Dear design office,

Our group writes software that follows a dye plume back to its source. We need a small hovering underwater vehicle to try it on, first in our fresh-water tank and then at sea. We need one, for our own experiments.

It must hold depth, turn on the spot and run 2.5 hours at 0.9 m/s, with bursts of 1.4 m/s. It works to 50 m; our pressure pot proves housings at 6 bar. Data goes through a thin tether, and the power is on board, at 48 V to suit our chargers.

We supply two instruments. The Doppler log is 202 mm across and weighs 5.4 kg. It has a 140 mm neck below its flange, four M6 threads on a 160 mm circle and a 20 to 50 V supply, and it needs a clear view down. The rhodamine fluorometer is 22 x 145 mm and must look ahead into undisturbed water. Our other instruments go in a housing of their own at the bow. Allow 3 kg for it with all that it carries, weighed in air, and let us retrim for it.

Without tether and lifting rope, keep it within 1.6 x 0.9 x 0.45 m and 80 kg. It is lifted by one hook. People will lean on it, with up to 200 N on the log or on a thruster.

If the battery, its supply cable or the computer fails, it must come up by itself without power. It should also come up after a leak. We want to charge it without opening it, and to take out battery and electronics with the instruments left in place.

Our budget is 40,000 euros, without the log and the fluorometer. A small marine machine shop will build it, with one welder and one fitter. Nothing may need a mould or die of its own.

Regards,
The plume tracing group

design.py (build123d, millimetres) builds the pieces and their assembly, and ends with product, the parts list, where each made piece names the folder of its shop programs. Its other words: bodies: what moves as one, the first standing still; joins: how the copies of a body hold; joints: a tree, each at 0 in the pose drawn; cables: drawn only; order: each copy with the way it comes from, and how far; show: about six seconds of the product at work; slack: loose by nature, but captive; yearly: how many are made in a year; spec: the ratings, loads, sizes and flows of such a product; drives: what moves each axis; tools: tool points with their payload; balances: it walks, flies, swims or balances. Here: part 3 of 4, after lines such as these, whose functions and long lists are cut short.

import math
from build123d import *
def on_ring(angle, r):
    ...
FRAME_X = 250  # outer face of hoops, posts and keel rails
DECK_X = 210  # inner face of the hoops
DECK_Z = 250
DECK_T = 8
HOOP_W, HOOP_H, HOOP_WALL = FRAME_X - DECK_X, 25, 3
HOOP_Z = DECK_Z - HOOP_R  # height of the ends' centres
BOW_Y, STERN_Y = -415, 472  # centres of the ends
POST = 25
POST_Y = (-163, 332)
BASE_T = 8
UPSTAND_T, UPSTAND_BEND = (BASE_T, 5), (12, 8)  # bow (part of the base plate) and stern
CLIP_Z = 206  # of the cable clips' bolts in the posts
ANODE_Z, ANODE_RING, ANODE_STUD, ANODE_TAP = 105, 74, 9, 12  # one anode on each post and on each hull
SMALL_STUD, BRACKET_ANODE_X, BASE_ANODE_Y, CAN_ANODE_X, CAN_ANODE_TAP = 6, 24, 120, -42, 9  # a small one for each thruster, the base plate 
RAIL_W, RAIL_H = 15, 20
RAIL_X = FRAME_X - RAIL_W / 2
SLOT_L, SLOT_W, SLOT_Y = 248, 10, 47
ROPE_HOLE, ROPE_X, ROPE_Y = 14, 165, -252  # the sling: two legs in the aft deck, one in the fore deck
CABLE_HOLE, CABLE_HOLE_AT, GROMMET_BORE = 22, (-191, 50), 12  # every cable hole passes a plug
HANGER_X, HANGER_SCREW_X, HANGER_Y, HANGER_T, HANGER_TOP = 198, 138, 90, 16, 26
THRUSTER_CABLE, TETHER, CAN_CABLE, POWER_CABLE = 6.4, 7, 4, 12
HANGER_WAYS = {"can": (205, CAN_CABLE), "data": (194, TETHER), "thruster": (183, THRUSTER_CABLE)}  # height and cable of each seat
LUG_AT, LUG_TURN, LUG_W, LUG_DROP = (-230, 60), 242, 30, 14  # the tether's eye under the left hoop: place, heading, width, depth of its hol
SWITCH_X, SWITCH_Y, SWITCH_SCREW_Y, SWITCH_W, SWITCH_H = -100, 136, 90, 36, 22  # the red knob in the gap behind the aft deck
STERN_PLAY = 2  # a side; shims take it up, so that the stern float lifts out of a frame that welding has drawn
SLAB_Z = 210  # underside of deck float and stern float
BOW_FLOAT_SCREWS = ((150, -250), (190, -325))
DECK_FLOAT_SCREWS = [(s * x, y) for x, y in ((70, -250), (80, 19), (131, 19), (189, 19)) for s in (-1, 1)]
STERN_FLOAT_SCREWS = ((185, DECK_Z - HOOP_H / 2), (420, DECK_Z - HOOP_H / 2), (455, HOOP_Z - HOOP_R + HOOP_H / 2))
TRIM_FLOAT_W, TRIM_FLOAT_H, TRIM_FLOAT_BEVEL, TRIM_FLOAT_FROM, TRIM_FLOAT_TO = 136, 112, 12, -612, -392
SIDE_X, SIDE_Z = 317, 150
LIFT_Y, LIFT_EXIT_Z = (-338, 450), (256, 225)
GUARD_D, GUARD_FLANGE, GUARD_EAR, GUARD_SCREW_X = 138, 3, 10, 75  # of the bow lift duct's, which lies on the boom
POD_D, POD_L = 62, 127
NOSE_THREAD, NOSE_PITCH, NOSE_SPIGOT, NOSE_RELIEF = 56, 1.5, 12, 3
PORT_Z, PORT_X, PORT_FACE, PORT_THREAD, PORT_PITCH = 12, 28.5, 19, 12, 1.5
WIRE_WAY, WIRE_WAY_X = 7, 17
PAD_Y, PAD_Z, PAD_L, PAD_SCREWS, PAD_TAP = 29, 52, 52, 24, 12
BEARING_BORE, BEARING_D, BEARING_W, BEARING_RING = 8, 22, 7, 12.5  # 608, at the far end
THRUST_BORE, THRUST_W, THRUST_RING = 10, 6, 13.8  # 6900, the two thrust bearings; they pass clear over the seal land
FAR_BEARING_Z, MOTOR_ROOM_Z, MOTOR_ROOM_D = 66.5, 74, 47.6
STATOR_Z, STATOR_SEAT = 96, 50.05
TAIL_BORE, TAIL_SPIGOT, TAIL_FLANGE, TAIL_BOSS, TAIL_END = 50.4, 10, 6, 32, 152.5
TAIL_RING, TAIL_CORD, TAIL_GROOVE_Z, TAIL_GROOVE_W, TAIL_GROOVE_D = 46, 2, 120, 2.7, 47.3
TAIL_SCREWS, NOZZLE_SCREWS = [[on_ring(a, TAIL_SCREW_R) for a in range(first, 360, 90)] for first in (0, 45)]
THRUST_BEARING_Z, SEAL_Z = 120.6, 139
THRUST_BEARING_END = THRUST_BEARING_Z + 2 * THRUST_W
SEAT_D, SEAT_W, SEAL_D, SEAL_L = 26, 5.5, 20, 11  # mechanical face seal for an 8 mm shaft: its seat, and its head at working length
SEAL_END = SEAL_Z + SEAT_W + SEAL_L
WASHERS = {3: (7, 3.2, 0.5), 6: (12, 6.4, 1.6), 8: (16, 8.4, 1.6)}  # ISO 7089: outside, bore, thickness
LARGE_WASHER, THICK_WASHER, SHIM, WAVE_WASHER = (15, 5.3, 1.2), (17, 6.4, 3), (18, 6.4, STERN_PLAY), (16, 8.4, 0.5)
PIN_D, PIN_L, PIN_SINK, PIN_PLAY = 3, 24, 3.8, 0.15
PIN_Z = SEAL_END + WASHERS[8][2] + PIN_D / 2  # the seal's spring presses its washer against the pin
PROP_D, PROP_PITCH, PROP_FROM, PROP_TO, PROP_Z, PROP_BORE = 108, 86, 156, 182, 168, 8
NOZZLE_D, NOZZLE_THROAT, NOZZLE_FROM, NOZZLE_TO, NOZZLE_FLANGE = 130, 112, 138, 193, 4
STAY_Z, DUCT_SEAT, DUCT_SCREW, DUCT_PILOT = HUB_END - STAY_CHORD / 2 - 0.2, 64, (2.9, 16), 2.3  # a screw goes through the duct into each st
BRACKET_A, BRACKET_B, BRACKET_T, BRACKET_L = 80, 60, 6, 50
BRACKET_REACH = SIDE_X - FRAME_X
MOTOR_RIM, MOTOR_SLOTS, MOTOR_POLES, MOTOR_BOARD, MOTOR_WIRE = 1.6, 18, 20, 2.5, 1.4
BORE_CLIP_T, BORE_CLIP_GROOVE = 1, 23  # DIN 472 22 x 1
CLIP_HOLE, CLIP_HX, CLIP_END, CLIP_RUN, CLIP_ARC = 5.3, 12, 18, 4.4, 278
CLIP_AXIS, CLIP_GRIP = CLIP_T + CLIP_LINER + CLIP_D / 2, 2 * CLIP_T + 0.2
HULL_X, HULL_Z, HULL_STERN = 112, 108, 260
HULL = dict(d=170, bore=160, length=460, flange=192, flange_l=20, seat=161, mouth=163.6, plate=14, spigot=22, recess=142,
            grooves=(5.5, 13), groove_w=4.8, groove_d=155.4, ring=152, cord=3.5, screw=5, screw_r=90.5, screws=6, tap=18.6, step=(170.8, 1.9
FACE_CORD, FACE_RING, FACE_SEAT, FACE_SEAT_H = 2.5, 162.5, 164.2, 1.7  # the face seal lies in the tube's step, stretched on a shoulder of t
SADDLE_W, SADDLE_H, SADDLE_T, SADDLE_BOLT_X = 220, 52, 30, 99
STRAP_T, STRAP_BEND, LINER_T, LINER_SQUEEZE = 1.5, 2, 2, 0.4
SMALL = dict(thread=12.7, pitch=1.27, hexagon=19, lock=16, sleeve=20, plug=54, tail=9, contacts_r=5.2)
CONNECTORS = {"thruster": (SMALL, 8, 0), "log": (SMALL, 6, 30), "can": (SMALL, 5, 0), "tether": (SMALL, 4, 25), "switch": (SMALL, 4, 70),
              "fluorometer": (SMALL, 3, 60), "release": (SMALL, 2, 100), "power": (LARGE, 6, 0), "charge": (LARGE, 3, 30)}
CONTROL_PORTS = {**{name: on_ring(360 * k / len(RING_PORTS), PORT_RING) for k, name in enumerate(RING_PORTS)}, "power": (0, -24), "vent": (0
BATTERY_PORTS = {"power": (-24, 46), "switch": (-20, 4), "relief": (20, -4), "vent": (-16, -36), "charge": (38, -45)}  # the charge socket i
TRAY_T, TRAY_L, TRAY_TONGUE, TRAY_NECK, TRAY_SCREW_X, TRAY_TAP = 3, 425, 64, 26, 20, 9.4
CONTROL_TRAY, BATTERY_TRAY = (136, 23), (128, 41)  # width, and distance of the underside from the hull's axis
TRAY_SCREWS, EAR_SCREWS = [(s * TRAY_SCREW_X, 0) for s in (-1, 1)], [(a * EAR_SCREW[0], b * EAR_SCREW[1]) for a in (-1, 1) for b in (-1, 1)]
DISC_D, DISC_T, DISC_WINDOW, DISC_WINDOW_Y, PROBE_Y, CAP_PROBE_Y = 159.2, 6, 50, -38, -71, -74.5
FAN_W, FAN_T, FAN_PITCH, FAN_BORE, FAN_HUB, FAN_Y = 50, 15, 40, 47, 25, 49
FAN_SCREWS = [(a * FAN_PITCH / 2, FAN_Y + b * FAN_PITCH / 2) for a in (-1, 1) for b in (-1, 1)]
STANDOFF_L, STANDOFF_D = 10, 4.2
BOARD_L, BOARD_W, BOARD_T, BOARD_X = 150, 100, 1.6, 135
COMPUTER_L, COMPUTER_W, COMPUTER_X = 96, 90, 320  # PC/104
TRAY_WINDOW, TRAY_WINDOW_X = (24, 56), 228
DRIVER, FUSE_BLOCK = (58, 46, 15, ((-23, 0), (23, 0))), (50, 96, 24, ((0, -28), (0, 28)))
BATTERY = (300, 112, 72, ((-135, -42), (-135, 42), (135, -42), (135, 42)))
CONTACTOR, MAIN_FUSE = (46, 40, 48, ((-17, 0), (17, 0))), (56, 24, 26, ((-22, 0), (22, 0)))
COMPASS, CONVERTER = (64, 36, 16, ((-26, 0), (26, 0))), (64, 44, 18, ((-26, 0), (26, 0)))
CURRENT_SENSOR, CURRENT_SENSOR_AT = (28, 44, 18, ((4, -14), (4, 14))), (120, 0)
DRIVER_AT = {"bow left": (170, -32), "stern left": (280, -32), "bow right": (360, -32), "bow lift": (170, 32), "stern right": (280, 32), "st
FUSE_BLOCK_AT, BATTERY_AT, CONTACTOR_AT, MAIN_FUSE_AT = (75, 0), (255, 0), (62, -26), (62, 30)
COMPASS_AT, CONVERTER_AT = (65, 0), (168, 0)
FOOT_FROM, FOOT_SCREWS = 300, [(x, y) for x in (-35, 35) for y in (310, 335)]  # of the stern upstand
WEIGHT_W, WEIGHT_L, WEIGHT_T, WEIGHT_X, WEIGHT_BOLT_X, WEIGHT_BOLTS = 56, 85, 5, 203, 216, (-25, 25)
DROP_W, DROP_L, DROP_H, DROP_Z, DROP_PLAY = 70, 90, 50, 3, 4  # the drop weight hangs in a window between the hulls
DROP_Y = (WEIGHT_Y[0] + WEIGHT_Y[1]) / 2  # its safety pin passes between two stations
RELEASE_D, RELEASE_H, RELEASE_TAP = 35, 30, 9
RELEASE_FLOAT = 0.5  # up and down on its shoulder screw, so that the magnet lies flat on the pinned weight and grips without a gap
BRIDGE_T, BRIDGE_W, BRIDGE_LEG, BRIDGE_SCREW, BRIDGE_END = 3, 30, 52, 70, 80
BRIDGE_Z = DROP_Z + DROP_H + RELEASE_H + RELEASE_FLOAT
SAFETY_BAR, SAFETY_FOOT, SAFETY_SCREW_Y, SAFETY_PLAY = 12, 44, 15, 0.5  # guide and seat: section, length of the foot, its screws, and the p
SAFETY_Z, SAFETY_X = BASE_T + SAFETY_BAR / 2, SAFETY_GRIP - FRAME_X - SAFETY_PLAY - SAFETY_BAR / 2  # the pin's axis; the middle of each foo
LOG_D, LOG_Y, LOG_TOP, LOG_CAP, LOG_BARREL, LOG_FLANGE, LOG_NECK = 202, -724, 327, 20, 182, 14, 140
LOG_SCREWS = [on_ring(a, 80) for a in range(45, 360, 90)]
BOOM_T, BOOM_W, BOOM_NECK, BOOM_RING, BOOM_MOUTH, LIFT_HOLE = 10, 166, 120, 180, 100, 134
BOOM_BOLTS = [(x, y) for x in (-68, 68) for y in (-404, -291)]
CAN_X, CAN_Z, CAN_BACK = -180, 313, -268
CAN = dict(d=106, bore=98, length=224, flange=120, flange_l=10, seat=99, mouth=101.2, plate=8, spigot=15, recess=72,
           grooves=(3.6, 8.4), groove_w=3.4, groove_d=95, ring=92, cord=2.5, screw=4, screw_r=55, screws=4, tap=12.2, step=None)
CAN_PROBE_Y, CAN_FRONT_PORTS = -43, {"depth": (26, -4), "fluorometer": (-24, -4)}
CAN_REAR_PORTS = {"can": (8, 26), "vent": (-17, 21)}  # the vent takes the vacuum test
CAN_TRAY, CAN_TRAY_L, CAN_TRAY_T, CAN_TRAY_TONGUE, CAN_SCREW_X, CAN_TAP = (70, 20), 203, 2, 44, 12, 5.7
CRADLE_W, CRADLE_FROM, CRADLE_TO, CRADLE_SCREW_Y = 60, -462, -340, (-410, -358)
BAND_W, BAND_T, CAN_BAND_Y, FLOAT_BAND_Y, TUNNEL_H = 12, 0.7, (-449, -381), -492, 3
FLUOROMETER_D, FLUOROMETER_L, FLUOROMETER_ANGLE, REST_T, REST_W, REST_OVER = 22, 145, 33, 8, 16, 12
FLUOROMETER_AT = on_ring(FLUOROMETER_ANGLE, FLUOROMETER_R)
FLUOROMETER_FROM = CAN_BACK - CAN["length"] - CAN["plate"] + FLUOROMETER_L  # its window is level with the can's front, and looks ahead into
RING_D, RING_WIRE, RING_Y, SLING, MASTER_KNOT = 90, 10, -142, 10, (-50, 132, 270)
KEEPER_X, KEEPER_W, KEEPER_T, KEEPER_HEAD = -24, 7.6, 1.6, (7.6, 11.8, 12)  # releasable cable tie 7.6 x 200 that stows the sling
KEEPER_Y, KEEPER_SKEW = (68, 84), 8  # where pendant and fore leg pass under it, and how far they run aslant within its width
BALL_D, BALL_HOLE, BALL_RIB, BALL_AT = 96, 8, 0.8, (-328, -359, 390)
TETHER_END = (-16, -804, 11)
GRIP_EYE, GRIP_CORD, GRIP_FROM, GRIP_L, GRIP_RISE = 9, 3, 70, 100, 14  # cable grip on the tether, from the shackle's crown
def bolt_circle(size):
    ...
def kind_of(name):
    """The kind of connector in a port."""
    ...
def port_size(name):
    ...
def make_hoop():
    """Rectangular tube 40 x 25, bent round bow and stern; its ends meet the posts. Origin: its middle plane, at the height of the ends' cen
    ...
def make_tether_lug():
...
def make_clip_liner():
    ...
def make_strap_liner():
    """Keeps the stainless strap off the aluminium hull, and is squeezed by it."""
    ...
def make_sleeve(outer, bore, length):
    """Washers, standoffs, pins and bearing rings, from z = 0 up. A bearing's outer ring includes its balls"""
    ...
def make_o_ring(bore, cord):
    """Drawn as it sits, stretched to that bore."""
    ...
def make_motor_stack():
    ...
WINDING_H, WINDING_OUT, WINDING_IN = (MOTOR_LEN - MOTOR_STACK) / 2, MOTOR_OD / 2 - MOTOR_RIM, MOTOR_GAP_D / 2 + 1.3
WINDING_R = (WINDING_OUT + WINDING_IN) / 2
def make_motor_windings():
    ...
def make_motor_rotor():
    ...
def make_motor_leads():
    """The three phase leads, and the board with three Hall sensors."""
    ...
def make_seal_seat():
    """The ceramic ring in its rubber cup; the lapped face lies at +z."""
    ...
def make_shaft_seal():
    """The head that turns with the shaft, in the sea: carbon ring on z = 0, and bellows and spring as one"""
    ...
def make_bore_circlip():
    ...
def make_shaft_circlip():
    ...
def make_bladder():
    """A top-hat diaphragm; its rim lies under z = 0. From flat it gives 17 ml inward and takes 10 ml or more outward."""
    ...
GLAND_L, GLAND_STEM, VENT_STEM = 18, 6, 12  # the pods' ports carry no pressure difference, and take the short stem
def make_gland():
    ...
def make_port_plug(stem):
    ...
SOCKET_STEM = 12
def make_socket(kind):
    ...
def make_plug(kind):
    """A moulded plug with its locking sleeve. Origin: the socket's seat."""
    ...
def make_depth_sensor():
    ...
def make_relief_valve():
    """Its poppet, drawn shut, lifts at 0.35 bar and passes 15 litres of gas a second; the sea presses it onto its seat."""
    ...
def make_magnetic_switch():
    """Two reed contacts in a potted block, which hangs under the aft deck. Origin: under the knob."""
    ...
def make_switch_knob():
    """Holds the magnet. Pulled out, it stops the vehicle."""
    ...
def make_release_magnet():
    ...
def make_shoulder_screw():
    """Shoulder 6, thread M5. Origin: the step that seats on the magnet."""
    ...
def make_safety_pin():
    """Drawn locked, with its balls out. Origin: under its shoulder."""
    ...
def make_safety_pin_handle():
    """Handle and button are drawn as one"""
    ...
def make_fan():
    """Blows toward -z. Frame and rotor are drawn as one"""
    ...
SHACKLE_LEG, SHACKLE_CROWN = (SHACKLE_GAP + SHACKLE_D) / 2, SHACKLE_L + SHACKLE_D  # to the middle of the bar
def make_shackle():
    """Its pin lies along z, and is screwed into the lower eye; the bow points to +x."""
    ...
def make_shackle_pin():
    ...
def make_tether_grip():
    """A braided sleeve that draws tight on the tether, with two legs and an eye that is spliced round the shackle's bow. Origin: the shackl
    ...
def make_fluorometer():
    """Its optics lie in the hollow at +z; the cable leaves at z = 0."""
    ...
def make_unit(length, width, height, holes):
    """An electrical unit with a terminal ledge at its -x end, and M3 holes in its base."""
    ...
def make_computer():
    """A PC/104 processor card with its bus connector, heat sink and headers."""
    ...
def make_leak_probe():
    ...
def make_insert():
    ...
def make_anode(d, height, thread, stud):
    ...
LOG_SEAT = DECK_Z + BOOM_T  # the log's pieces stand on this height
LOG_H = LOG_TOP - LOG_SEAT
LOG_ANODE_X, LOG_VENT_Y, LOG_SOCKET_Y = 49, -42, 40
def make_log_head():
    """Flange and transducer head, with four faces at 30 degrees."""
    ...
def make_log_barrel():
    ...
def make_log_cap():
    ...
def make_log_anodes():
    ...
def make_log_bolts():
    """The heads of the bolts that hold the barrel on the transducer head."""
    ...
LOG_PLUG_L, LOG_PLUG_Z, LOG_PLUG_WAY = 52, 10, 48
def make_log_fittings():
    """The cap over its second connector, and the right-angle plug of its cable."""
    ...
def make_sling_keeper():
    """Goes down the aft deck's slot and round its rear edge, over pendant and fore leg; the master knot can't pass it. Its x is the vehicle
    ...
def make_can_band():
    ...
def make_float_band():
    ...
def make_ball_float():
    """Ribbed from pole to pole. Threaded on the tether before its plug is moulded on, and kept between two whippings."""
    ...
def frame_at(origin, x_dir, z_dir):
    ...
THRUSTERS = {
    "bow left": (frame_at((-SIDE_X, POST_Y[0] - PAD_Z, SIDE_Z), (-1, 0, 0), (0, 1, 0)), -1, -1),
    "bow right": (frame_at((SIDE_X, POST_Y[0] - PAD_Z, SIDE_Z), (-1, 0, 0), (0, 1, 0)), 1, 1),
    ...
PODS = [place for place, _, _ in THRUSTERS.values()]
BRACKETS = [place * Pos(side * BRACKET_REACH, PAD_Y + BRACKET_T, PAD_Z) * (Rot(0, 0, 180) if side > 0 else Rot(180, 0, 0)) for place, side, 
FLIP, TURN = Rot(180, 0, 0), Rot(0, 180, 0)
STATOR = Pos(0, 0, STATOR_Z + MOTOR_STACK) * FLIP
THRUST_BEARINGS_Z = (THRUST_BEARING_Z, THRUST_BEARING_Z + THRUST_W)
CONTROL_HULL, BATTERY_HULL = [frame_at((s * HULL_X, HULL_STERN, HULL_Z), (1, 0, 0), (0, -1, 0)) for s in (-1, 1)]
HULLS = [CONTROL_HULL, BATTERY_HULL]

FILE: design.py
BLIND_CAPS = [hull * Pos(0, 0, HULL["length"]) * over for hull, over in zip(HULLS, (FLIP, TURN))]  # both anodes inboard, clear of the bow floats
HULL_CAPS = HULLS + BLIND_CAPS
CAN_PLACE = frame_at((CAN_X, CAN_BACK, CAN_Z), (1, 0, 0), (0, -1, 0))
CAN_CAPS = [CAN_PLACE, CAN_PLACE * Pos(0, 0, CAN["length"]) * TURN]
CONTROL_SHELF = CONTROL_HULL * frame_at((0, CONTROL_TRAY[1], 0), (0, 0, 1), (0, -1, 0))  # hangs with its tongues down
BATTERY_SHELF = BATTERY_HULL * frame_at((0, -BATTERY_TRAY[1], 0), (0, 0, 1), (0, 1, 0))
CAN_SHELF = CAN_PLACE * frame_at((0, -CAN_TRAY[1], 0), (0, 0, 1), (0, 1, 0))
CONVERTER_SEAT = CAN_SHELF * Pos(*CONVERTER_AT) * Rot(0, 0, 180)  # its terminals face the can's front mouth
FAN_PLACE = CONTROL_HULL * Pos(0, FAN_Y, TRAY_L - FAN_T)
BOARD_PLACE, COMPUTER_PLACE = [CONTROL_SHELF * Pos(x, 0, TRAY_T - STANDOFF_L) * FLIP for x in (BOARD_X, COMPUTER_X)]


def port(cap, size, at):
    return cap * Pos(*at, -size["plate"]) * FLIP


CONTROL_FITTINGS = {name: port(CONTROL_HULL, HULL, at) for name, at in CONTROL_PORTS.items()}
BATTERY_FITTINGS = {name: port(BATTERY_HULL, HULL, at) for name, at in BATTERY_PORTS.items()}
SOCKETS = {**{name: place for name, place in CONTROL_FITTINGS.items() if name != "vent"},
           "power out": BATTERY_FITTINGS["power"], "charge": BATTERY_FITTINGS["charge"], "switch": BATTERY_FITTINGS["switch"],
           "can rear": port(CAN_CAPS[0], CAN, CAN_REAR_PORTS["can"]), "fluorometer": port(CAN_CAPS[1], CAN, CAN_FRONT_PORTS["fluorometer"])}
SOCKETS_OF = {kind: [place for name, place in SOCKETS.items() if kind_of(name) == kind] for kind in CONNECTORS}
TOP_INSERTS = [(s * x, y) for s in (-1, 1) for x, y in BOW_FLOAT_SCREWS] + DECK_FLOAT_SCREWS
SLEEVES = [Location((s * DECK_X, y, z), (0, s * 90, 0)) for s in (-1, 1) for y, z in STERN_FLOAT_SCREWS]
LOG_PLACE = Pos(0, LOG_Y, LOG_SEAT)
POSTS = [Pos(s * (FRAME_X - POST / 2), y, BASE_T) * Rot(0, 0, 90 - 90 * s) for s in (-1, 1) for y in POST_Y]
# Cable clips: the tether's and the log cable's inside the stern posts, and the log cable's ahead of the bow right nozzle
CLIPS = [frame_at((s * (FRAME_X - POST), POST_Y[1], CLIP_Z - CLIP_HX), (0, 0, 1), (-s, 0, 0)) for s in (-1, 1)] + [frame_at((FRAME_X, POST_Y[0], CLIP_Z + CLIP_HX), (0, 0, -1), (1, 0, 0))]
PROBE_AT = Pos(0, PROBE_Y, TRAY_L) * FLIP
# Leak probes lie low at both ends of each hull, and in the can
PROBES = [hull * PROBE_AT for hull in HULLS] + [hull * Pos(0, CAP_PROBE_Y, HULL["spigot"]) for hull in HULLS] + [CAN_PLACE * Pos(0, CAN_PROBE_Y, CAN["spigot"])]
BRIDGE_PLACE = Pos(0, DROP_Y, BRIDGE_Z) * Rot(0, 0, 90)
RELEASE_PLACE = BRIDGE_PLACE * Pos(0, 0, -RELEASE_FLOAT)
SAFETY_PLACE = frame_at((-FRAME_X, DROP_Y, SAFETY_Z), (0, 1, 0), (-1, 0, 0))
SWITCH_PLACE = Pos(SWITCH_X, SWITCH_Y, DECK_Z - DECK_T)
LUG_PLACE = Pos(*LUG_AT, DECK_Z - HOOP_H - LUG_DROP) * Rot(0, 0, LUG_TURN) * Rot(90, 0, 0)
GRIP_PLACE = LUG_PLACE * Pos(SHACKLE_CROWN, 0, 0) * Rot(0, 0, GRIP_RISE)
FLUOROMETER_END = (CAN_X + FLUOROMETER_AT[0], FLUOROMETER_FROM, CAN_Z + FLUOROMETER_AT[1])
RING_PLACE = Location((0, RING_Y, DECK_Z + SLING + RING_WIRE / 2), (0, math.degrees(math.asin(2 * SLING / (RING_D - RING_WIRE))), 0))  # across the sling, one side on the deck
RING_KNOT = tuple((RING_PLACE * Pos(0, RING_D / 2, 0)).position)
BALL_WAY = Vector(0, -1, 0.1).normalized()
TETHER_WAY = Vector(0.5, -1, 0).normalized()
TETHER_PLUG = Plane(Vector(TETHER_END) + TETHER_WAY * SMALL["plug"] - Vector(0, 0, 1), z_dir=-TETHER_WAY).location

if __name__ == "__main__":
    hoop, post, keel_rail, hanger, weight, insert = make_hoop(), make_post(), make_keel_rail(), make_cable_hanger(), make_trim_weight(), make_insert()
    anode, small_anode = make_anode(24, 12, 6, ANODE_STUD), make_anode(20, 10, 5, SMALL_STUD)
    housing, long_nose, short_nose, tail_cap, shaft = make_motor_housing(), make_long_nose(), make_short_nose(), make_tail_cap(), make_shaft()
    right_hand, left_hand, nozzle, spider, bracket = make_right_hand_propeller(), make_left_hand_propeller(), make_nozzle(), make_nozzle_spider(), make_bracket()
    open_nozzle = make_open_nozzle()
    stack, windings, rotor, leads = make_motor_stack(), make_motor_windings(), make_motor_rotor(), make_motor_leads()
    inner_ring, outer_ring = make_sleeve(BEARING_RING, BEARING_BORE, BEARING_W), make_sleeve(BEARING_D, BEARING_RING + 0.5, BEARING_W)
    thrust_inner, thrust_outer = make_sleeve(THRUST_RING, THRUST_BORE, THRUST_W), make_sleeve(BEARING_D, THRUST_RING + 0.5, THRUST_W)
    seat, seal, bore_clip, shaft_clip, bladder, gland = make_seal_seat(), make_shaft_seal(), make_bore_circlip(), make_shaft_circlip(), make_bladder(), make_gland()
    oil_plug, vent_plug, clip_band, clip_liner = make_port_plug(GLAND_STEM), make_port_plug(VENT_STEM), make_clip_band(), make_clip_liner()
    pin, nut_4, nut_5, nut_6 = make_sleeve(PIN_D, 0, PIN_L), make_lock_nut(4), make_lock_nut(5), make_lock_nut(6)
    hull_tube, blind_cap, saddle, strap, disc = make_hull_tube(), make_blind_cap(), make_saddle(), make_hull_strap(), make_tray_disc()
    sockets, plugs = {kind: make_socket(kind) for kind in CONNECTORS}, {kind: make_plug(kind) for kind in CONNECTORS}
    tail_ring, hull_ring, face_ring, can_ring = make_o_ring(TAIL_GROOVE_D, TAIL_CORD), make_o_ring(HULL["groove_d"], HULL["cord"]), make_o_ring(FACE_SEAT, FACE_CORD), make_o_ring(CAN["groove_d"], CAN["cord"])
    standoff, driver, probe, can_band = make_sleeve(STANDOFF_D, 3, STANDOFF_L), make_unit(*DRIVER), make_leak_probe(), make_can_band()
    cap_3x10, cap_3x12, cap_4x10, cap_4x16, cap_4x18, cap_4x30 = [make_screw("cap", *size) for size in ((3, 10), (3, 12), (4, 10), (4, 16), (4, 18), (4, 30))]
    cap_5x10, cap_5x12, cap_5x18, cap_5x30, cap_5x35, cap_6x20, cap_6x25, cap_6x40 = [make_screw("cap", *size) for size in ((5, 10), (5, 12), (5, 18), (5, 30), (5, 35), (6, 20), (6, 25), (6, 40))]
    short_bolt, long_bolt = [make_screw("cap", 6, weight_bolt(count)) for count in (SHORT_STACK, LONG_STACK)]
    button_3x6, button_3x10, button_4x12, button_6x16, button_6x60 = [make_screw("button", *size) for size in ((3, 6), (3, 10), (4, 12), (6, 16), (6, 60))]
    sunk_5x14, sunk_5x40, sunk_6x30, sunk_6x70 = [make_screw("sunk", *size) for size in ((5, 14), (5, 40), (6, 30), (6, 70))]
    washer_3, washer_6, washer_8, large_washer, thick_washer, wave_washer, shim = [make_sleeve(*size) for size in (*WASHERS.values(), LARGE_WASHER, THICK_WASHER, WAVE_WASHER, SHIM)]
    hoop_sleeve, liner, grommet, duct_screw = make_hoop_sleeve(), make_strap_liner(), make_grommet(DECK_T), make_tapping_screw(*DUCT_SCREW)
    under_deck, on_nozzle = DECK_Z - DECK_T, POD_L + TAIL_FLANGE + NOZZLE_FLANGE

    assembly = Compound(children=[
        *[Pos(s * (DECK_X + HOOP_W / 2), 0, HOOP_Z) * hoop for s in (-1, 1)],  # Hoop
        *[place * hoop_sleeve for place in SLEEVES],  # Hoop sleeve
        *[place * post for place in POSTS],  # Post
        *[Pos(s * RAIL_X, 0, BASE_T + RAIL_H / 2) * keel_rail for s in (-1, 1)],  # Keel rail
        Pos(0, 0, under_deck) * make_fore_deck(),  # Fore deck-1
        Pos(0, 0, under_deck) * make_aft_deck(),  # Aft deck-1
        LUG_PLACE * Pos(0, 0, -DECK_T / 2) * make_tether_lug(),  # Tether lug-1
        LUG_PLACE * make_shackle(),  # Shackle-1
        LUG_PLACE * make_shackle_pin(),  # Shackle pin-1
        GRIP_PLACE * make_tether_grip(),  # Tether grip-1
        Pos(0, 0, 0) * make_base_plate(),  # Base plate-1
        Pos(0, 0, 0) * make_stern_upstand(),  # Stern upstand-1
        *[Pos(x, y, BASE_T + UPSTAND_T[1]) * cap_5x12 for x, y in FOOT_SCREWS],  # Foot screw

        *[Pos(x, y, 0) * FLIP * sunk_5x40 for x, y in RAIL_BOLTS],  # Rail bolt
        *[Pos(x, y, BASE_T + RAIL_H) * nut_5 for x, y in RAIL_BOLTS],  # Rail nut
        *[Pos(s * HANGER_X, HANGER_Y, under_deck) * Rot(0, 0, 90 - 90 * s) * hanger for s in (-1, 1)],  # Cable hanger
        *[Pos(s * WEIGHT_X, y, BASE_T + k * WEIGHT_T) * Rot(0, 0, 90 - 90 * s) * weight for s, y, count in STACKS for k in range(count)],  # Trim weight
        *[top * thick_washer for _, top in STACK_TOPS],  # Weight washer
        *[top * Pos(0, 0, THICK_WASHER[2]) * long_bolt for count, top in STACK_TOPS if count == LONG_STACK],  # Long weight bolt
        *[top * Pos(0, 0, THICK_WASHER[2]) * short_bolt for count, top in STACK_TOPS if count == SHORT_STACK],  # Short weight bolt
        BRIDGE_PLACE * make_release_bridge(),  # Release bridge-1
        *[Pos(x, y, BASE_T + BRIDGE_T) * cap_5x10 for x, y in BRIDGE_SCREWS],  # Bridge screw
        RELEASE_PLACE * make_shoulder_screw(),  # Magnet screw-1
        RELEASE_PLACE * make_release_magnet(),  # Release magnet-1
        Pos(0, DROP_Y, DROP_Z) * make_drop_weight(),  # Drop weight-1
        Pos(0, DROP_Y, BASE_T) * make_pin_guide(),  # Pin guide-1
        Pos(SAFETY_X, DROP_Y, SAFETY_Z) * make_pin_seat(),  # Pin seat-1
        *[Pos(x, y, BASE_T + SAFETY_BAR) * cap_5x18 for x, y in SAFETY_SCREWS],  # Guide screw
        SAFETY_PLACE * make_safety_pin(),  # Safety pin-1
        SAFETY_PLACE * make_safety_pin_handle(),  # Safety pin handle-1
        *[place * Location((-POST / 2, 0, ANODE_Z - BASE_T), (0, -90, 0)) * anode for place in POSTS],  # Anode
        *[place * BRACKET_ANODE * small_anode for place in BRACKETS],  # Small anode
        *[place * small_anode for place in (Pos(0, BASE_ANODE_Y, BASE_T), port(CAN_CAPS[0], CAN, (CAN_ANODE_X, 0)))],  # Small anode
        Location((0, UPSTAND_Y[1], LIFT_Z[1] + PORT_Z), (90, 0, 0)) * make_grommet(UPSTAND_T[1]),  # Upstand grommet-1
        *[place * grommet for place in (Pos(*CABLE_HOLE_AT, under_deck), Location((0, UPSTAND_Y[0], LIFT_Z[0] + PORT_Z), (-90, 0, 0)))],  # Deck grommet
        *[place * clip_band for place in CLIPS],  # Clip band
        *[place * clip_liner for place in CLIPS],  # Clip liner
        *[place * Pos(CLIP_HX, 0, CLIP_GRIP) * cap_5x35 for place in CLIPS],  # Clip bolt
        *[place * Pos(CLIP_HX, 0, -POST) * FLIP * nut_5 for place in CLIPS],  # Clip nut

        Pos(0, BOW_Y, HOOP_Z) * make_bow_float_left(),  # Bow float left-1
        Pos(0, BOW_Y, HOOP_Z) * make_bow_float_right(),  # Bow float right-1
        Pos(0, 0, SLAB_Z) * make_deck_float(),  # Deck float-1
        Pos(0, STERN_Y, HOOP_Z) * make_stern_float(),  # Stern float-1
        *[Pos(x, y, under_deck) * insert for x, y in TOP_INSERTS],  # Insert
        *[place * Pos(0, 0, -STERN_PLAY) * insert for place in SLEEVES],  # Insert
        *[Pos(x, y, under_deck) * insert for x, y in HANGER_SCREWS],  # Insert
        *[Pos(x, y, DECK_Z) * button_6x16 for x, y in TOP_INSERTS + HANGER_SCREWS + SWITCH_SCREWS],  # Deck screw
        *[place * Pos(0, 0, -STERN_PLAY) * shim for place in SLEEVES],  # Float shim
        *[place * Pos(0, 0, HOOP_W) * button_6x60 for place in SLEEVES],  # Hoop screw
        SWITCH_PLACE * make_magnetic_switch(),  # Magnetic switch-1
        SWITCH_PLACE * make_switch_knob(),  # Switch knob-1

        *[pod * housing for pod in PODS],  # Motor housing
        *[pod * long_nose for pod in PODS[:4]],  # Long nose
        *[pod * short_nose for pod in PODS[4:]],  # Short nose
        *[pod * Pos(0, 0, -NOSE_SPIGOT) * bladder for pod in PODS],  # Bladder
        *[pod * Location((side * PORT_X, 0, PORT_Z), (0, side * 90, 0)) * gland for pod, side, _ in THRUSTERS.values()],  # Cable gland
        *[pod * Location((-side * PORT_X, 0, PORT_Z), (0, -side * 90, 0)) * oil_plug for pod, side, _ in THRUSTERS.values()],  # Oil plug
        *[pod * STATOR * stack for pod in PODS],  # Motor stack
        *[pod * STATOR * windings for pod in PODS],  # Motor windings
        *[pod * STATOR * leads for pod in PODS],  # Motor leads
        *[pod * STATOR * rotor for pod in PODS],  # Motor rotor
        *[pod * shaft for pod in PODS],  # Shaft
        *[pod * Pos(0, 0, FAR_BEARING_Z) * inner_ring for pod in PODS],  # Bearing inner ring
        *[pod * Pos(0, 0, FAR_BEARING_Z) * outer_ring for pod in PODS],  # Bearing outer ring
        *[pod * Pos(0, 0, z) * thrust_inner for pod in PODS for z in THRUST_BEARINGS_Z],  # Thrust inner ring
        *[pod * Pos(0, 0, z) * thrust_outer for pod in PODS for z in THRUST_BEARINGS_Z],  # Thrust outer ring
        *[pod * tail_cap for pod in PODS],  # Tail cap
        *[pod * Pos(0, 0, TAIL_GROOVE_Z + TAIL_GROOVE_W / 2) * tail_ring for pod in PODS],  # Tail O-ring
        *[pod * Pos(0, 0, THRUST_BEARING_Z - BORE_CLIP_T) * bore_clip for pod in PODS],  # Bore circlip
        *[pod * Pos(0, 0, THRUST_BEARING_END) * shaft_clip for pod in PODS],  # Shaft circlip
        *[pod * Pos(0, 0, SEAL_Z) * seat for pod in PODS],  # Seal seat
        *[pod * Pos(0, 0, SEAL_Z + SEAT_W) * seal for pod in PODS],  # Shaft seal
        *[pod * Pos(0, 0, SEAL_END) * washer_8 for pod in PODS],  # Seal washer
        *[pod * Pos(x, y, POD_L + TAIL_FLANGE) * cap_3x12 for pod in PODS for x, y in TAIL_SCREWS],  # Tail screw
        *[pod * spider for pod in PODS],  # Nozzle spider
        *[pod * nozzle for pod in PODS[:4] + PODS[5:]],  # Nozzle
        PODS[4] * open_nozzle,  # Open nozzle-1
        *[pod * place * duct_screw for pod in PODS for place in DUCT_SCREWS],  # Duct screw
        *[pod * Pos(x, y, on_nozzle) * washer_3 for pod in PODS for x, y in NOZZLE_SCREWS],  # Nozzle washer
        *[pod * Pos(x, y, on_nozzle + WASHERS[3][2]) * cap_3x10 for pod in PODS for x, y in NOZZLE_SCREWS],  # Nozzle screw
        *[pod * Location((-PIN_L / 2, 0, PIN_Z), (0, 90, 0)) * pin for pod in PODS],  # Drive pin
        *[pod * right_hand for pod, _, hand in THRUSTERS.values() if hand > 0],  # Right-hand propeller
        *[pod * left_hand for pod, _, hand in THRUSTERS.values() if hand < 0],  # Left-hand propeller
        *[pod * Pos(0, 0, PROP_TO) * wave_washer for pod in PODS],  # Wave washer
        *[pod * Pos(0, 0, SHAFT_NECK) * large_washer for pod in PODS],  # Propeller washer
        *[pod * Pos(0, 0, SHAFT_NECK + LARGE_WASHER[2]) * nut_5 for pod in PODS],  # Propeller nut
        *[place * bracket for place in BRACKETS],  # Thruster bracket
        *[place * Location((BRACKET_REACH, 0, s * PAD_SCREWS / 2), (90, 0, 0)) * sunk_5x14 for place in BRACKETS for s in (-1, 1)],  # Pod screw
        *[place * Location((BRACKET_T, y, 0), (0, 90, 0)) * cap_6x40 for place in BRACKETS[:4] for y in BRACKET_HOLES],  # Post bolt
        *[place * Location((BRACKET_T, y, 0), (0, 90, 0)) * cap_6x25 for place in BRACKETS[4:] for y in BRACKET_HOLES],  # Upstand bolt
        *[place * Location((-grip, y, 0), (0, -90, 0)) * nut_6 for place, grip in zip(BRACKETS, [POST] * 4 + list(UPSTAND_T)) for y in BRACKET_HOLES],  # Bracket nut

        *[hull * hull_tube for hull in HULLS],  # Hull tube
        CONTROL_HULL * make_control_cap(),  # Control cap-1
        BATTERY_HULL * make_battery_cap(),  # Battery cap-1
        *[place * blind_cap for place in BLIND_CAPS],  # Blind cap
        *[fittings["vent"] * vent_plug for fittings in (CONTROL_FITTINGS, BATTERY_FITTINGS)],  # Vent plug
        BATTERY_FITTINGS["relief"] * make_relief_valve(),  # Relief valve-1
        *[port(place, HULL, (ANODE_RING, 0)) * anode for place in BLIND_CAPS],  # Anode
        *[place * Pos(0, 0, z + HULL["groove_w"] / 2) * hull_ring for place in HULL_CAPS for z in HULL["grooves"]],  # Hull O-ring
        *[place * Pos(0, 0, HULL["step"][1] / 2) * face_ring for place in HULL_CAPS],  # Face O-ring
        *[port(place, HULL, at) * cap_5x30 for place in HULL_CAPS for at in bolt_circle(HULL)],  # Hull screw
        *[place * sockets["thruster"] for place in SOCKETS_OF["thruster"]],  # Bulkhead connector
        *[place * plugs["thruster"] for place in SOCKETS_OF["thruster"]],  # Cable plug
        *[place * sockets["power"] for place in SOCKETS_OF["power"]],  # Power socket
        *[place * plugs["power"] for place in SOCKETS_OF["power"]],  # Power plug
        *[place * sockets["can"] for place in SOCKETS_OF["can"]],  # Can socket
        *[place * plugs["can"] for place in SOCKETS_OF["can"]],  # Can plug
        SOCKETS["tether"] * sockets["tether"],  # Tether socket-1
        *[place * plugs["tether"] for place in (SOCKETS["tether"], TETHER_PLUG)],  # Tether plug
        SOCKETS["log"] * sockets["log"],  # Log socket-1
        SOCKETS["log"] * plugs["log"],  # Log plug-1
        SOCKETS["release"] * sockets["release"],  # Release socket-1
        SOCKETS["release"] * plugs["release"],  # Release plug-1
        SOCKETS["switch"] * sockets["switch"],  # Switch socket-1
        SOCKETS["switch"] * plugs["switch"],  # Switch plug-1
        SOCKETS["fluorometer"] * sockets["fluorometer"],  # Fluorometer socket-1
        SOCKETS["fluorometer"] * plugs["fluorometer"],  # Fluorometer plug-1
        SOCKETS["charge"] * sockets["charge"],  # Charge socket-1
        SOCKETS["charge"] * plugs["charge"],  # Dummy plug-1
        *[Location((x, y, HULL_Z), (90, 0, 0)) * saddle for x, y in SADDLES],  # Saddle
        *[Location((x, y, HULL_Z), (90, 0, 0)) * strap for x, y in SADDLES],  # Hull strap
        *[Location((x, y, HULL_Z), (90, 0, 0)) * liner for x, y in SADDLES],  # Strap liner
        *[Pos(x, y, 0) * FLIP * sunk_6x70 for x, y in SADDLE_BOLTS],  # Saddle bolt
        *[Pos(x, y, BASE_T + SADDLE_H + STRAP_T) * nut_6 for x, y in SADDLE_BOLTS],  # Saddle nut

        CONTROL_SHELF * make_control_tray(),  # Control tray-1
        BATTERY_SHELF * make_battery_tray(),  # Battery tray-1
        *[hull * Pos(0, 0, TRAY_L) * disc for hull in HULLS],  # Tray disc
        *[hull * Pos(*at, TRAY_T) * cap_4x10 for hull, places in zip(HULLS, (TRAY_SCREWS, EAR_SCREWS)) for at in places],  # Tray screw
        *[hull * Pos(s * TRAY_SCREW_X, 0, TRAY_L + DISC_T) * cap_4x16 for hull in HULLS for s in (-1, 1)],  # Disc screw
        *[hull * Pos(s * TRAY_SCREW_X, 0, TRAY_L - TRAY_T) * FLIP * nut_4 for hull in HULLS for s in (-1, 1)],  # Disc nut
        FAN_PLACE * make_fan(),  # Fan-1
        *[CONTROL_HULL * Pos(*at, TRAY_L + DISC_T) * cap_4x30 for at in FAN_SCREWS],  # Fan screw
        *[CONTROL_HULL * Pos(*at, TRAY_L - FAN_T) * FLIP * nut_4 for at in FAN_SCREWS],  # Fan nut
        *[place * probe for place in PROBES],  # Leak probe
        *[hull * Pos(0, PROBE_Y, TRAY_L + DISC_T) * cap_3x12 for hull in HULLS],  # Probe screw
        *[CONTROL_SHELF * Pos(x, y, TRAY_T) * FLIP * standoff for x, y in STANDOFFS],  # Standoff
        BOARD_PLACE * make_interface_board(),  # Interface board-1
        COMPUTER_PLACE * make_computer(),  # Computer-1
        *[CONTROL_SHELF * Pos(x, y, TRAY_T - STANDOFF_L - BOARD_T) * FLIP * button_3x6 for x, y in STANDOFFS],  # Board screw
        *[CONTROL_SHELF * Pos(*at, TRAY_T) * driver for at in DRIVER_AT.values()],  # Motor driver
        CONTROL_SHELF * Pos(*FUSE_BLOCK_AT, TRAY_T) * make_unit(*FUSE_BLOCK),  # Fuse block-1
        CONTROL_SHELF * Pos(*CURRENT_SENSOR_AT, TRAY_T) * make_unit(*CURRENT_SENSOR),  # Current sensor-1
        BATTERY_SHELF * Pos(*BATTERY_AT, TRAY_T) * make_unit(*BATTERY),  # Battery-1
        BATTERY_SHELF * Pos(*CONTACTOR_AT, TRAY_T) * make_unit(*CONTACTOR),  # Contactor-1
        BATTERY_SHELF * Pos(*MAIN_FUSE_AT, TRAY_T) * make_unit(*MAIN_FUSE),  # Main fuse-1
        *[shelf * Pos(x, y, 0) * FLIP * button_3x10 for shelf, screws in ((CONTROL_SHELF, CONTROL_SCREWS), (BATTERY_SHELF, BATTERY_SCREWS), (CAN_SHELF, CAN_SCREWS)) for x, y in screws],  # Unit screw

        Pos(0, 0, DECK_Z) * make_log_boom(),  # Log boom-1
        *[Pos(x, y, LOG_SEAT) * sunk_6x30 for x, y in BOOM_BOLTS],  # Boom bolt
        *[Pos(x, y, under_deck) * FLIP * washer_6 for x, y in BOOM_BOLTS],  # Boom washer
        *[Pos(x, y, under_deck - WASHERS[6][2]) * FLIP * nut_6 for x, y in BOOM_BOLTS],  # Boom nut
        Pos(0, LIFT_Y[0], LOG_SEAT) * make_lift_guard(),  # Lift guard-1
        *[Pos(x, y, LOG_SEAT + GUARD_FLANGE) * button_4x12 for x, y in GUARD_SCREWS],  # Guard screw
        LOG_PLACE * make_log_head(),  # Log head-1
        LOG_PLACE * make_log_barrel(),  # Log barrel-1
        LOG_PLACE * make_log_cap(),  # Log cap-1
        LOG_PLACE * make_log_anodes(),  # Log anodes-1
        LOG_PLACE * make_log_bolts(),  # Log bolts-1
        LOG_PLACE * make_log_fittings(),  # Log fittings-1
        *[LOG_PLACE * Pos(x, y, -BOOM_T) * FLIP * cap_6x20 for x, y in LOG_SCREWS],  # Log screw
        Location((0, TRIM_FLOAT_TO, LOG_SEAT), (90, 0, 0)) * make_trim_float(),  # Trim float-1
        Location((0, FLOAT_BAND_Y, LOG_SEAT), (90, 0, 0)) * make_float_band(),  # Float band-1

        Pos(CAN_X, 0, DECK_Z) * make_can_cradle(),  # Can cradle-1
        *[Pos(CAN_X, y, DECK_Z + CRADLE_SEAT) * cap_5x12 for y in CRADLE_SCREW_Y],  # Cradle screw
        CAN_PLACE * make_can_tube(),  # Can tube-1
        CAN_CAPS[0] * make_can_rear_cap(),  # Can rear cap-1
        CAN_CAPS[1] * make_can_front_cap(),  # Can front cap-1
        port(CAN_CAPS[0], CAN, CAN_REAR_PORTS["vent"]) * vent_plug,  # Vent plug-3
        *[place * Pos(0, 0, z + CAN["groove_w"] / 2) * can_ring for place in CAN_CAPS for z in CAN["grooves"]],  # Can O-ring
        *[port(place, CAN, at) * cap_4x18 for place in CAN_CAPS for at in bolt_circle(CAN)],  # Can screw
        CAN_SHELF * make_can_tray(),  # Can tray-1
        *[CAN_PLACE * Pos(s * CAN_SCREW_X, 0, CAN_TRAY_T) * button_3x6 for s in (-1, 1)],  # Can tray screw
        CAN_SHELF * Pos(*COMPASS_AT, CAN_TRAY_T) * make_unit(*COMPASS),  # Compass-1
        CONVERTER_SEAT * Pos(0, 0, CAN_TRAY_T) * make_unit(*CONVERTER),  # Analogue input module-1
        port(CAN_CAPS[1], CAN, CAN_FRONT_PORTS["depth"]) * make_depth_sensor(),  # Depth sensor-1
        Location((CAN_X, sum(CAN_BAND_Y) / 2, CAN_Z), (90, 0, 0)) * Rot(0, 0, FLUOROMETER_ANGLE) * make_sensor_rest(),  # Sensor rest-1
        Location(FLUOROMETER_END, (90, 0, 0)) * make_fluorometer(),  # Fluorometer-1
        *[Location((CAN_X, y, CAN_Z), (90, 0, 0)) * can_band for y in CAN_BAND_Y],  # Can band

        RING_PLACE * make_o_ring(RING_D - RING_WIRE, RING_WIRE),  # Lifting ring-1
        frame_at((KEEPER_X, 0, DECK_Z), (0, 1, 0), (1, 0, 0)) * make_sling_keeper(),  # Sling keeper-1
        Plane(BALL_AT, z_dir=BALL_WAY).location * make_ball_float(),  # Ball float-1
    ])


# ================================================================ cables
def run(d, *points, at=Location(), finish="black rubber"):
    """A cable along straight runs, each corner bent to 3.4 diameters."""
    p = [(at * Pos(*q)).position for q in points]
    ways = [(b - a).normalized() for a, b in zip(p, p[1:])]
    through = [(p[0], ways[0])]
    for corner, a, b in zip(p[1:], ways, ways[1:]):
        half, r = math.radians(a.get_angle(b)) / 2, 3.4 * d
        for spot in ((corner - a * r * math.tan(half), a), (corner + (b - a) * r * math.tan(half / 2) / (2 * math.cos(half)), (a + b).normalized()), (corner + b * r * math.tan(half), b)):
            if (spot[0] - through[-1][0]).length > 0.5:
                through.append(spot)
    if (p[-1] - through[-1][0]).length < 0.5:
        through.pop()
    through.append((p[-1], ways[-1]))
    return {"d": d, "finish": finish, "through": [["vehicle", [round(v, 2) for v in q], [round(v, 3) for v in way]] for q, way in through]}


def rope(d, *points):
    """A slack rope through its points."""
    p = [Vector(q) for q in points]
    ways = [((p[min(k + 1, len(p) - 1)] - p[k]).normalized() if k < len(p) - 1 else Vector()) + ((p[k] - p[k - 1]).normalized() if k else Vector()) for k in range(len(p))]
    return {"d": d, "finish": "#a08a5a fabric", "through": [["lifting ring" if q == Vector(RING_KNOT) else "vehicle", list(q), [round(v, 3) for v in way.normalized()]] for q, way in zip(p, ways)]}


def spot(place, *point):
    return tuple((place * Pos(*point)).position)


def plug_end(name):
    return spot(SOCKETS[name], 0, 0, port_size(name)["plug"])


def to_plug(name, y):
    """The last two points of a cable that comes to a stern plug from y."""
    end = plug_end(name)
    return (end[0], y, end[2]), end


def gland_end(name):
    pod, side, _ = THRUSTERS[name]
    return spot(pod, side * (PORT_X - GLAND_STEM + 0.5), 0, PORT_Z)


def terminal(shelf, unit, at, k, t=TRAY_T, out=0):
    """Terminal k (0 to 3) of a unit, or a point that far over it."""
    return spot(shelf, at[0] + 4 - unit[0] / 2, at[1] + (k - 1.5) * unit[1] / 5, t + unit[2] - 2 + out)


def link(d, shelf, a, b, over, finish, t=TRAY_T):
    """A lead from one terminal up to the height over, across, and down onto another."""
    return run(d, terminal(shelf, *a, t), terminal(shelf, *a, t, over - a[0][2]), terminal(shelf, *b, t, over - b[0][2]), terminal(shelf, *b, t), finish=finish)


def inward(name, lead):
    """The inner end of a bulkhead connector, and a point that far inside it."""
    return spot(SOCKETS[name], 0, 0, -SOCKET_STEM), spot(SOCKETS[name], 0, 0, -SOCKET_STEM - lead)


def from_socket(d, name, lead, shelf, to, over, finish, t=TRAY_T, by=()):
    """A lead from the inner end of a bulkhead connector to a terminal."""
    return run(d, *inward(name, lead), *by, terminal(shelf, *to, t, over), terminal(shelf, *to, t), finish=finish)


def within(housing, *points):
    return [spot(housing, *point) for point in points]


# Plugs on the interface board, in its own coordinates
BOARD_PLUGS = {"supply": (-67, 24), "log": (-67, 4), "can": (-67, -20), "tether": (-48, -44), "release": (-26, -44), "battery": (-48, 44), "fan": (44, 44),
               "computer": (68, 16), "drivers": (68, -22), "leak": (48, -44), "current": (30, -44)}


def pad(name, over=0, across=0):
    return spot(BOARD_PLACE, BOARD_PLUGS[name][0], BOARD_PLUGS[name][1] + across, BOARD_T + over)


CAN_Z_WAY, DATA_Z, DRIVE_Z = (z for z, _ in HANGER_WAYS.values())
BOW_PORT_Y, STERN_PORT_Y = (y - PAD_Z + PORT_Z for y in POST_Y)

LOG_PLUG = LOG_PLACE * Pos(0, LOG_SOCKET_Y, LOG_H + LOG_PLUG_Z) * Rot(0, 0, LOG_PLUG_WAY)
CAN_PLUG, CAN_FRONT_PLUG = plug_end("can rear"), plug_end("fluorometer")
RELEASE_LEAD = on_ring(135, RELEASE_D / 2)
LIFT_PORT_Z = [z + PORT_Z for z in LIFT_Z]
ON_DECK, ON_LOG = DECK_Z + SLING / 2 + 0.2, LOG_TOP + 4.2  # middle of a rope that lies there


def clipped(k, *ys):
    """Points on the line through cable clip k."""
    x, _, z = spot(CLIPS[k], 0, 0, CLIP_AXIS)
    return [(x, y, z) for y in ys]


# Cables that run side by side are tied together every 150 mm; the ties are left out
outside_cables = [
    run(THRUSTER_CABLE, gland_end("bow left"), (-HANGER_X - 8, BOW_PORT_Y, SIDE_Z), (-HANGER_X - 8, -90, SIDE_Z), (-HANGER_X, 20, DRIVE_Z), (-HANGER_X, 372, DRIVE_Z), *to_plug("bow left", 372)),
    run(THRUSTER_CABLE, gland_end("bow right"), (HANGER_X + 8, BOW_PORT_Y, SIDE_Z), (HANGER_X + 8, -90, SIDE_Z), (HANGER_X, 20, DRIVE_Z), (HANGER_X, 368, DRIVE_Z), *to_plug("bow right", 368)),
    run(THRUSTER_CABLE, gland_end("stern left"), (-203, STERN_PORT_Y, SIDE_Z), (-203, 356, SIDE_Z), *to_plug("stern left", 356)),
    run(THRUSTER_CABLE, gland_end("stern right"), (203, STERN_PORT_Y, SIDE_Z), (203, 354, SIDE_Z), *to_plug("stern right", 354)),
    run(THRUSTER_CABLE, gland_end("bow lift"), (0, -220, LIFT_PORT_Z[0]), (0, -160, 100), (0, 356, 100), *to_plug("bow lift", 356)),
    run(THRUSTER_CABLE, gland_end("stern lift"), (0, 353, LIFT_PORT_Z[1]), *to_plug("stern lift", 353)),
    run(POWER_CABLE, *to_plug("power out", 380)[::-1], (-10, 380, 136), *to_plug("power", 380)),
    run(7, spot(LOG_PLUG, LOG_PLUG_L, 0, 0), spot(LOG_PLUG, LOG_PLUG_L + 16, 0, 0), (92, -612, 330), (136, -537, 290), (179, -480, 268), (226, -427, 257), (256, -378, 256), (256, -305, 243), (256, -240, 238),
        *clipped(2, -186, -132), (HANGER_X, -20, DATA_Z), (HANGER_X, 200, DATA_Z), *clipped(1, 300, 366), (-30, 366, DATA_Z), *to_plug("log", 366)),
    # The grip takes the tether's pull to the frame; from there to the plug it is slack
    run(TETHER, *to_plug("tether", 392)[::-1], *clipped(0, 392, 300), (-HANGER_X, 200, DATA_Z), (-HANGER_X, 56, DATA_Z), (-196, 10, 200), (-228, -8, 208),
        spot(GRIP_PLACE, 50, 0, 0), spot(GRIP_PLACE, GRIP_FROM + GRIP_L + 16, 0, 0), (-322, -255, 378),
        *[tuple(Vector(BALL_AT) + BALL_WAY * k * 62) for k in (-1, 0, 1)], (-302, -497, 340), (-276, -567, 290), (-242, -614, 230), (-187, -658, 170),
        (-129, -700, 110), (-75, -735, 50), spot(TETHER_PLUG, 0, 0, SMALL["plug"] + 30), spot(TETHER_PLUG, 0, 0, SMALL["plug"])),
    run(CAN_CABLE, CAN_PLUG, (CAN_PLUG[0], CAN_PLUG[1] + 20, CAN_PLUG[2]), (-205, -70, DECK_Z + 2.5), (-205, -20, DECK_Z + 2.5), (CABLE_HOLE_AT[0], 22, DECK_Z + 19), (*CABLE_HOLE_AT, DECK_Z + 19),
        (*CABLE_HOLE_AT, CAN_Z_WAY), (-HANGER_X, HANGER_Y - 14, CAN_Z_WAY), (-HANGER_X, 346, CAN_Z_WAY), *to_plug("can", 346)),
    run(4, FLUOROMETER_END, (FLUOROMETER_END[0], FLUOROMETER_FROM + 18, FLUOROMETER_END[2]), (-110, FLUOROMETER_FROM + 18, 322), (-110, -572, 322), (CAN_FRONT_PLUG[0], -572, CAN_FRONT_PLUG[2]), CAN_FRONT_PLUG),
    run(4, (RELEASE_LEAD[0], DROP_Y + RELEASE_LEAD[1], 70), (-23, DROP_Y + 23, 70), (-21, DROP_Y + 70, 84), (-6, 90, 104), (-6, 280, 104), (-6, 344, 165), *to_plug("release", 344)),
    run(4, spot(SWITCH_PLACE, SWITCH_W / 2, 0, -SWITCH_H / 2), (6, SWITCH_Y, 231), (6, SWITCH_Y, 104), (6, 290, 104), (40, 344, 108), *to_plug("switch", 344)),
]
pod_wires = [run(d, (side * (PORT_X - GLAND_STEM), y, PORT_Z - 1), (x, y, PORT_Z - 1), (x, 0, MOTOR_ROOM_Z + 1), (toward * WINDING_R, 0, end - 4), (toward * WINDING_R, 0, end), at=pod, finish=finish)
             for pod, side, _ in THRUSTERS.values()
             for d, toward, y, end, finish in ((2, -1, 1, STATOR_Z - WINDING_H, "red rubber"), (1.6, 1, -1, STATOR_Z - WINDING_H - MOTOR_BOARD, "grey rubber"))  # phases, Hall sensors
             for x in [toward * (WIRE_WAY_X - 1.5 * (toward == side))]]
hull_wires = [
    link(6, BATTERY_SHELF, (BATTERY, BATTERY_AT, 1), (MAIN_FUSE, MAIN_FUSE_AT, 0), 96, "red rubber"),  # plus
    link(6, BATTERY_SHELF, (MAIN_FUSE, MAIN_FUSE_AT, 1), (CONTACTOR, CONTACTOR_AT, 3), 72, "red rubber"),
    from_socket(6, "power out", 20, BATTERY_SHELF, (CONTACTOR, CONTACTOR_AT, 2), 38, "red rubber"),  # drive rail
    from_socket(2, "power out", 14, BATTERY_SHELF, (MAIN_FUSE, MAIN_FUSE_AT, 2), 50, "red rubber"),  # hotel rail
    from_socket(6, "power out", 40, BATTERY_SHELF, (BATTERY, BATTERY_AT, 0), 24, "black rubber"),  # return
    from_socket(3, "charge", 14, BATTERY_SHELF, (MAIN_FUSE, MAIN_FUSE_AT, 3), 20, "orange rubber", by=within(BATTERY_HULL, (40, 6, 12))),  # charge, plus and minus
    from_socket(3, "charge", 18, BATTERY_SHELF, (BATTERY, BATTERY_AT, 3), 16, "black rubber", by=within(BATTERY_HULL, (46, 10, 18), (44, 46, 60))),
    from_socket(2, "power out", 12, BATTERY_SHELF, (CONTACTOR, CONTACTOR_AT, 0), 14, "blue rubber"),  # coil, and on through the switch's stop contact
    from_socket(2, "switch", 14, BATTERY_SHELF, (CONTACTOR, CONTACTOR_AT, 1), 14, "blue rubber", by=within(BATTERY_HULL, (-26, 22, 24))),
    run(2, *inward("switch", 12), *inward("power out", 12)[::-1], finish="blue rubber"),
    *[from_socket(1.6, "switch", 10, BATTERY_SHELF, (BATTERY, BATTERY_AT, 2 + k / 20), 16, "blue rubber", by=within(BATTERY_HULL, (2 * k, 34, 24))) for k in (-1, 1)],  # on/off input
    run(1.6, spot(PROBES[1], -6, 0, 6), *within(BATTERY_HULL, (-6, PROBE_Y, 380), (-10, -70, 60)), spot(PROBES[3], -6, 0, 20), spot(PROBES[3], -6, 0, 6), finish="white rubber"),
    run(1.6, spot(PROBES[3], 6, 0, 6), spot(PROBES[3], 6, 0, 14), *within(BATTERY_HULL, (4, -54, 36), (0, -50, 16), (0, 30, 16)), *inward("power out", 16)[::-1], finish="white rubber"),
    from_socket(6, "power", 30, CONTROL_SHELF, (CURRENT_SENSOR, CURRENT_SENSOR_AT, 1), 30, "red rubber", by=within(CONTROL_HULL, (4, -28, 70))),
    link(6, CONTROL_SHELF, (CURRENT_SENSOR, CURRENT_SENSOR_AT, 2), (FUSE_BLOCK, FUSE_BLOCK_AT, 1), 48, "red rubber"),
    from_socket(6, "power", 30, CONTROL_SHELF, (FUSE_BLOCK, FUSE_BLOCK_AT, 2), 26, "black rubber"),
    *[link(3, CONTROL_SHELF, (FUSE_BLOCK, FUSE_BLOCK_AT, 3 * (at[1] > 0)), (DRIVER, at, 3 * (at[1] > 0)), 36 + k % 3 * 3, "red rubber") for k, at in enumerate(DRIVER_AT.values())],
    *[link(3, CONTROL_SHELF, (FUSE_BLOCK, FUSE_BLOCK_AT, 2), (DRIVER, at, 3 * (at[1] < 0)), 45 + k % 3 * 3, "black rubber") for k, at in enumerate(DRIVER_AT.values())],
    *[from_socket(4, name, 110, CONTROL_SHELF, (DRIVER, at, 1 + (at[1] > 0)), 40, "black rubber") for name, at in DRIVER_AT.items()],
    *[run(1.6, pad("drivers", 0, 2.5 * k - 6), pad("drivers", 16, 2.5 * k - 6), spot(CONTROL_SHELF, TRAY_WINDOW_X, 12 - 5 * k, -25), spot(CONTROL_SHELF, TRAY_WINDOW_X, 12 - 5 * k, 30),
          terminal(CONTROL_SHELF, DRIVER, at, 2 - (at[1] > 0), out=14), terminal(CONTROL_SHELF, DRIVER, at, 2 - (at[1] > 0)), finish="grey rubber") for k, at in enumerate(list(DRIVER_AT.values())[::-1])],
    run(1.6, pad("current"), pad("current", 22), *within(CONTROL_SHELF, (TRAY_WINDOW_X, 20, -29), (TRAY_WINDOW_X, 20, 33)),
        *[terminal(CONTROL_SHELF, CURRENT_SENSOR, CURRENT_SENSOR_AT, 3, out=out) for out in (14, 0)], finish="grey rubber"),
    *[run(2.4, *inward("power", 14), *within(CONTROL_HULL, (x, -14, 16), (x, 48, 16)), pad(name, 17), pad(name), finish=finish)
      for name, x, finish in (("supply", 38, "red rubber"), ("battery", 42, "blue rubber"))],
    *[run(3, *inward(name, 30), pad(name, 20), pad(name), finish="grey rubber") for name in ("log", "can", "tether", "release")],
    run(3, pad("computer"), pad("computer", 22), spot(COMPUTER_PLACE, -42, 15, BOARD_T + 22), spot(COMPUTER_PLACE, -42, 15, BOARD_T + 8), finish="grey rubber"),
    *[run(1.6, pad("fan", 0, k), pad("fan", 16, k), *within(CONTROL_HULL, (52 + k, 44, 250), (52 + k, 44, 417 + k)), spot(FAN_PLACE, FAN_W / 2, -5, 7 + k), finish=finish)
      for k, finish in ((-1, "red rubber"), (1, "black rubber"))],
    run(1.6, pad("leak"), pad("leak", 16), *within(CONTROL_HULL, (-52, 44, 250), (-52, 44, 416), (-52, -40, 416), (-20, -66, 400), (-6, PROBE_Y, 408)), spot(PROBES[0], -6, 0, 6), finish="white rubber"),
    run(1.6, spot(PROBES[0], 6, 0, 6), *within(CONTROL_HULL, (6, PROBE_Y, 380), (6, -74, 60)), spot(PROBES[2], 6, 0, 20), spot(PROBES[2], 6, 0, 6), finish="white rubber"),
    from_socket(2, "can rear", 12, CAN_SHELF, (COMPASS, COMPASS_AT, 2), 22, "grey rubber", CAN_TRAY_T),
    run(1.6, spot(PROBES[4], 10, 0, 4), *within(CAN_PLACE, (18, CAN_PROBE_Y + 3, 18), (29, -28, 18), (29, 14, 18)), *inward("can rear", 14)[::-1], finish="white rubber"),
    run(2, *[terminal(CAN_SHELF, COMPASS, COMPASS_AT, 0, CAN_TRAY_T, out) for out in (0, 14)], *[terminal(CONVERTER_SEAT, CONVERTER, (0, 0), 3, CAN_TRAY_T, out) for out in (12, 0)], finish="grey rubber"),
    # The front cap's two leads are 250 mm long and end in plugs, so that the cap can be laid aside; they lie in a loop over the input module
    *[run(2, *within(CAN_CAPS[1], (x, y, 4), (x, y, 18)), *within(CAN_PLACE, (-1.1 * x, 14, 190), (-1.1 * x, 14, 110), (-0.3 * x, 30, 110)),
          *[terminal(CONVERTER_SEAT, CONVERTER, (0, 0), k, CAN_TRAY_T, out) for out in (32, 0)], finish="grey rubber") for (x, y), k in zip(CAN_FRONT_PORTS.values(), (2, 1))],
]


def round_log(angle, out, up):
    """A point that far outside and over the rim of the Doppler log's cap."""
    x, y = on_ring(angle, LOG_D / 2 + out)
    return (round(x, 1), round(LOG_Y + y, 1), LOG_TOP + up)


# The sling is a bridle of three legs, each 425 to 430 mm from its hole to the master knot, which puts that knot over the centre of mass; a pendant runs on to the ring.
# For a dive the keeper ties pendant and fore leg to the aft deck beside that knot, so that no part of the sling reaches a propeller.
# The two thin lines only keep the Doppler log from being lost
SLING_HOLES = ((-ROPE_X, SLOT_Y), (ROPE_X, SLOT_Y), (0, ROPE_Y))
SLING_LEGS = (
    ((-152, 24, 282), (-118, -12, 266), (-62, -12, ON_DECK + 1), (-6, 30, ON_DECK + 1), (38, 86, 259), (22, 131, 259)),
    ((142, 52, 282), (103, 71, 272), (39, 132, 272), (5, 198, 280), (-28, 234, 285), (-60, 210, 276), (-62, 160, 276)),
    ((-4, -238, 268), (-16, -190, ON_DECK + 1), (-12, -145, 257), (-8, -97, ON_DECK + 0.4), (14, -60, 256), (19, -14, 260), (9, 46, 268), (-12, 73, 256), (KEEPER_X, KEEPER_Y[1], ON_DECK), (-37, 100, 256)),
)
# Thickness, middle and half the length of the master knot, the left leg's hitch, the fore leg's splice and the hitch over the log
KNOTS = ((26, MASTER_KNOT, (-8, 12, 0)), (18, (24, 68, 260), (8, 10, 0)), (16, (-9, -220, 264), (-4, 16, -3)), (16, (13, -638, 355), (9, 13, -1)))
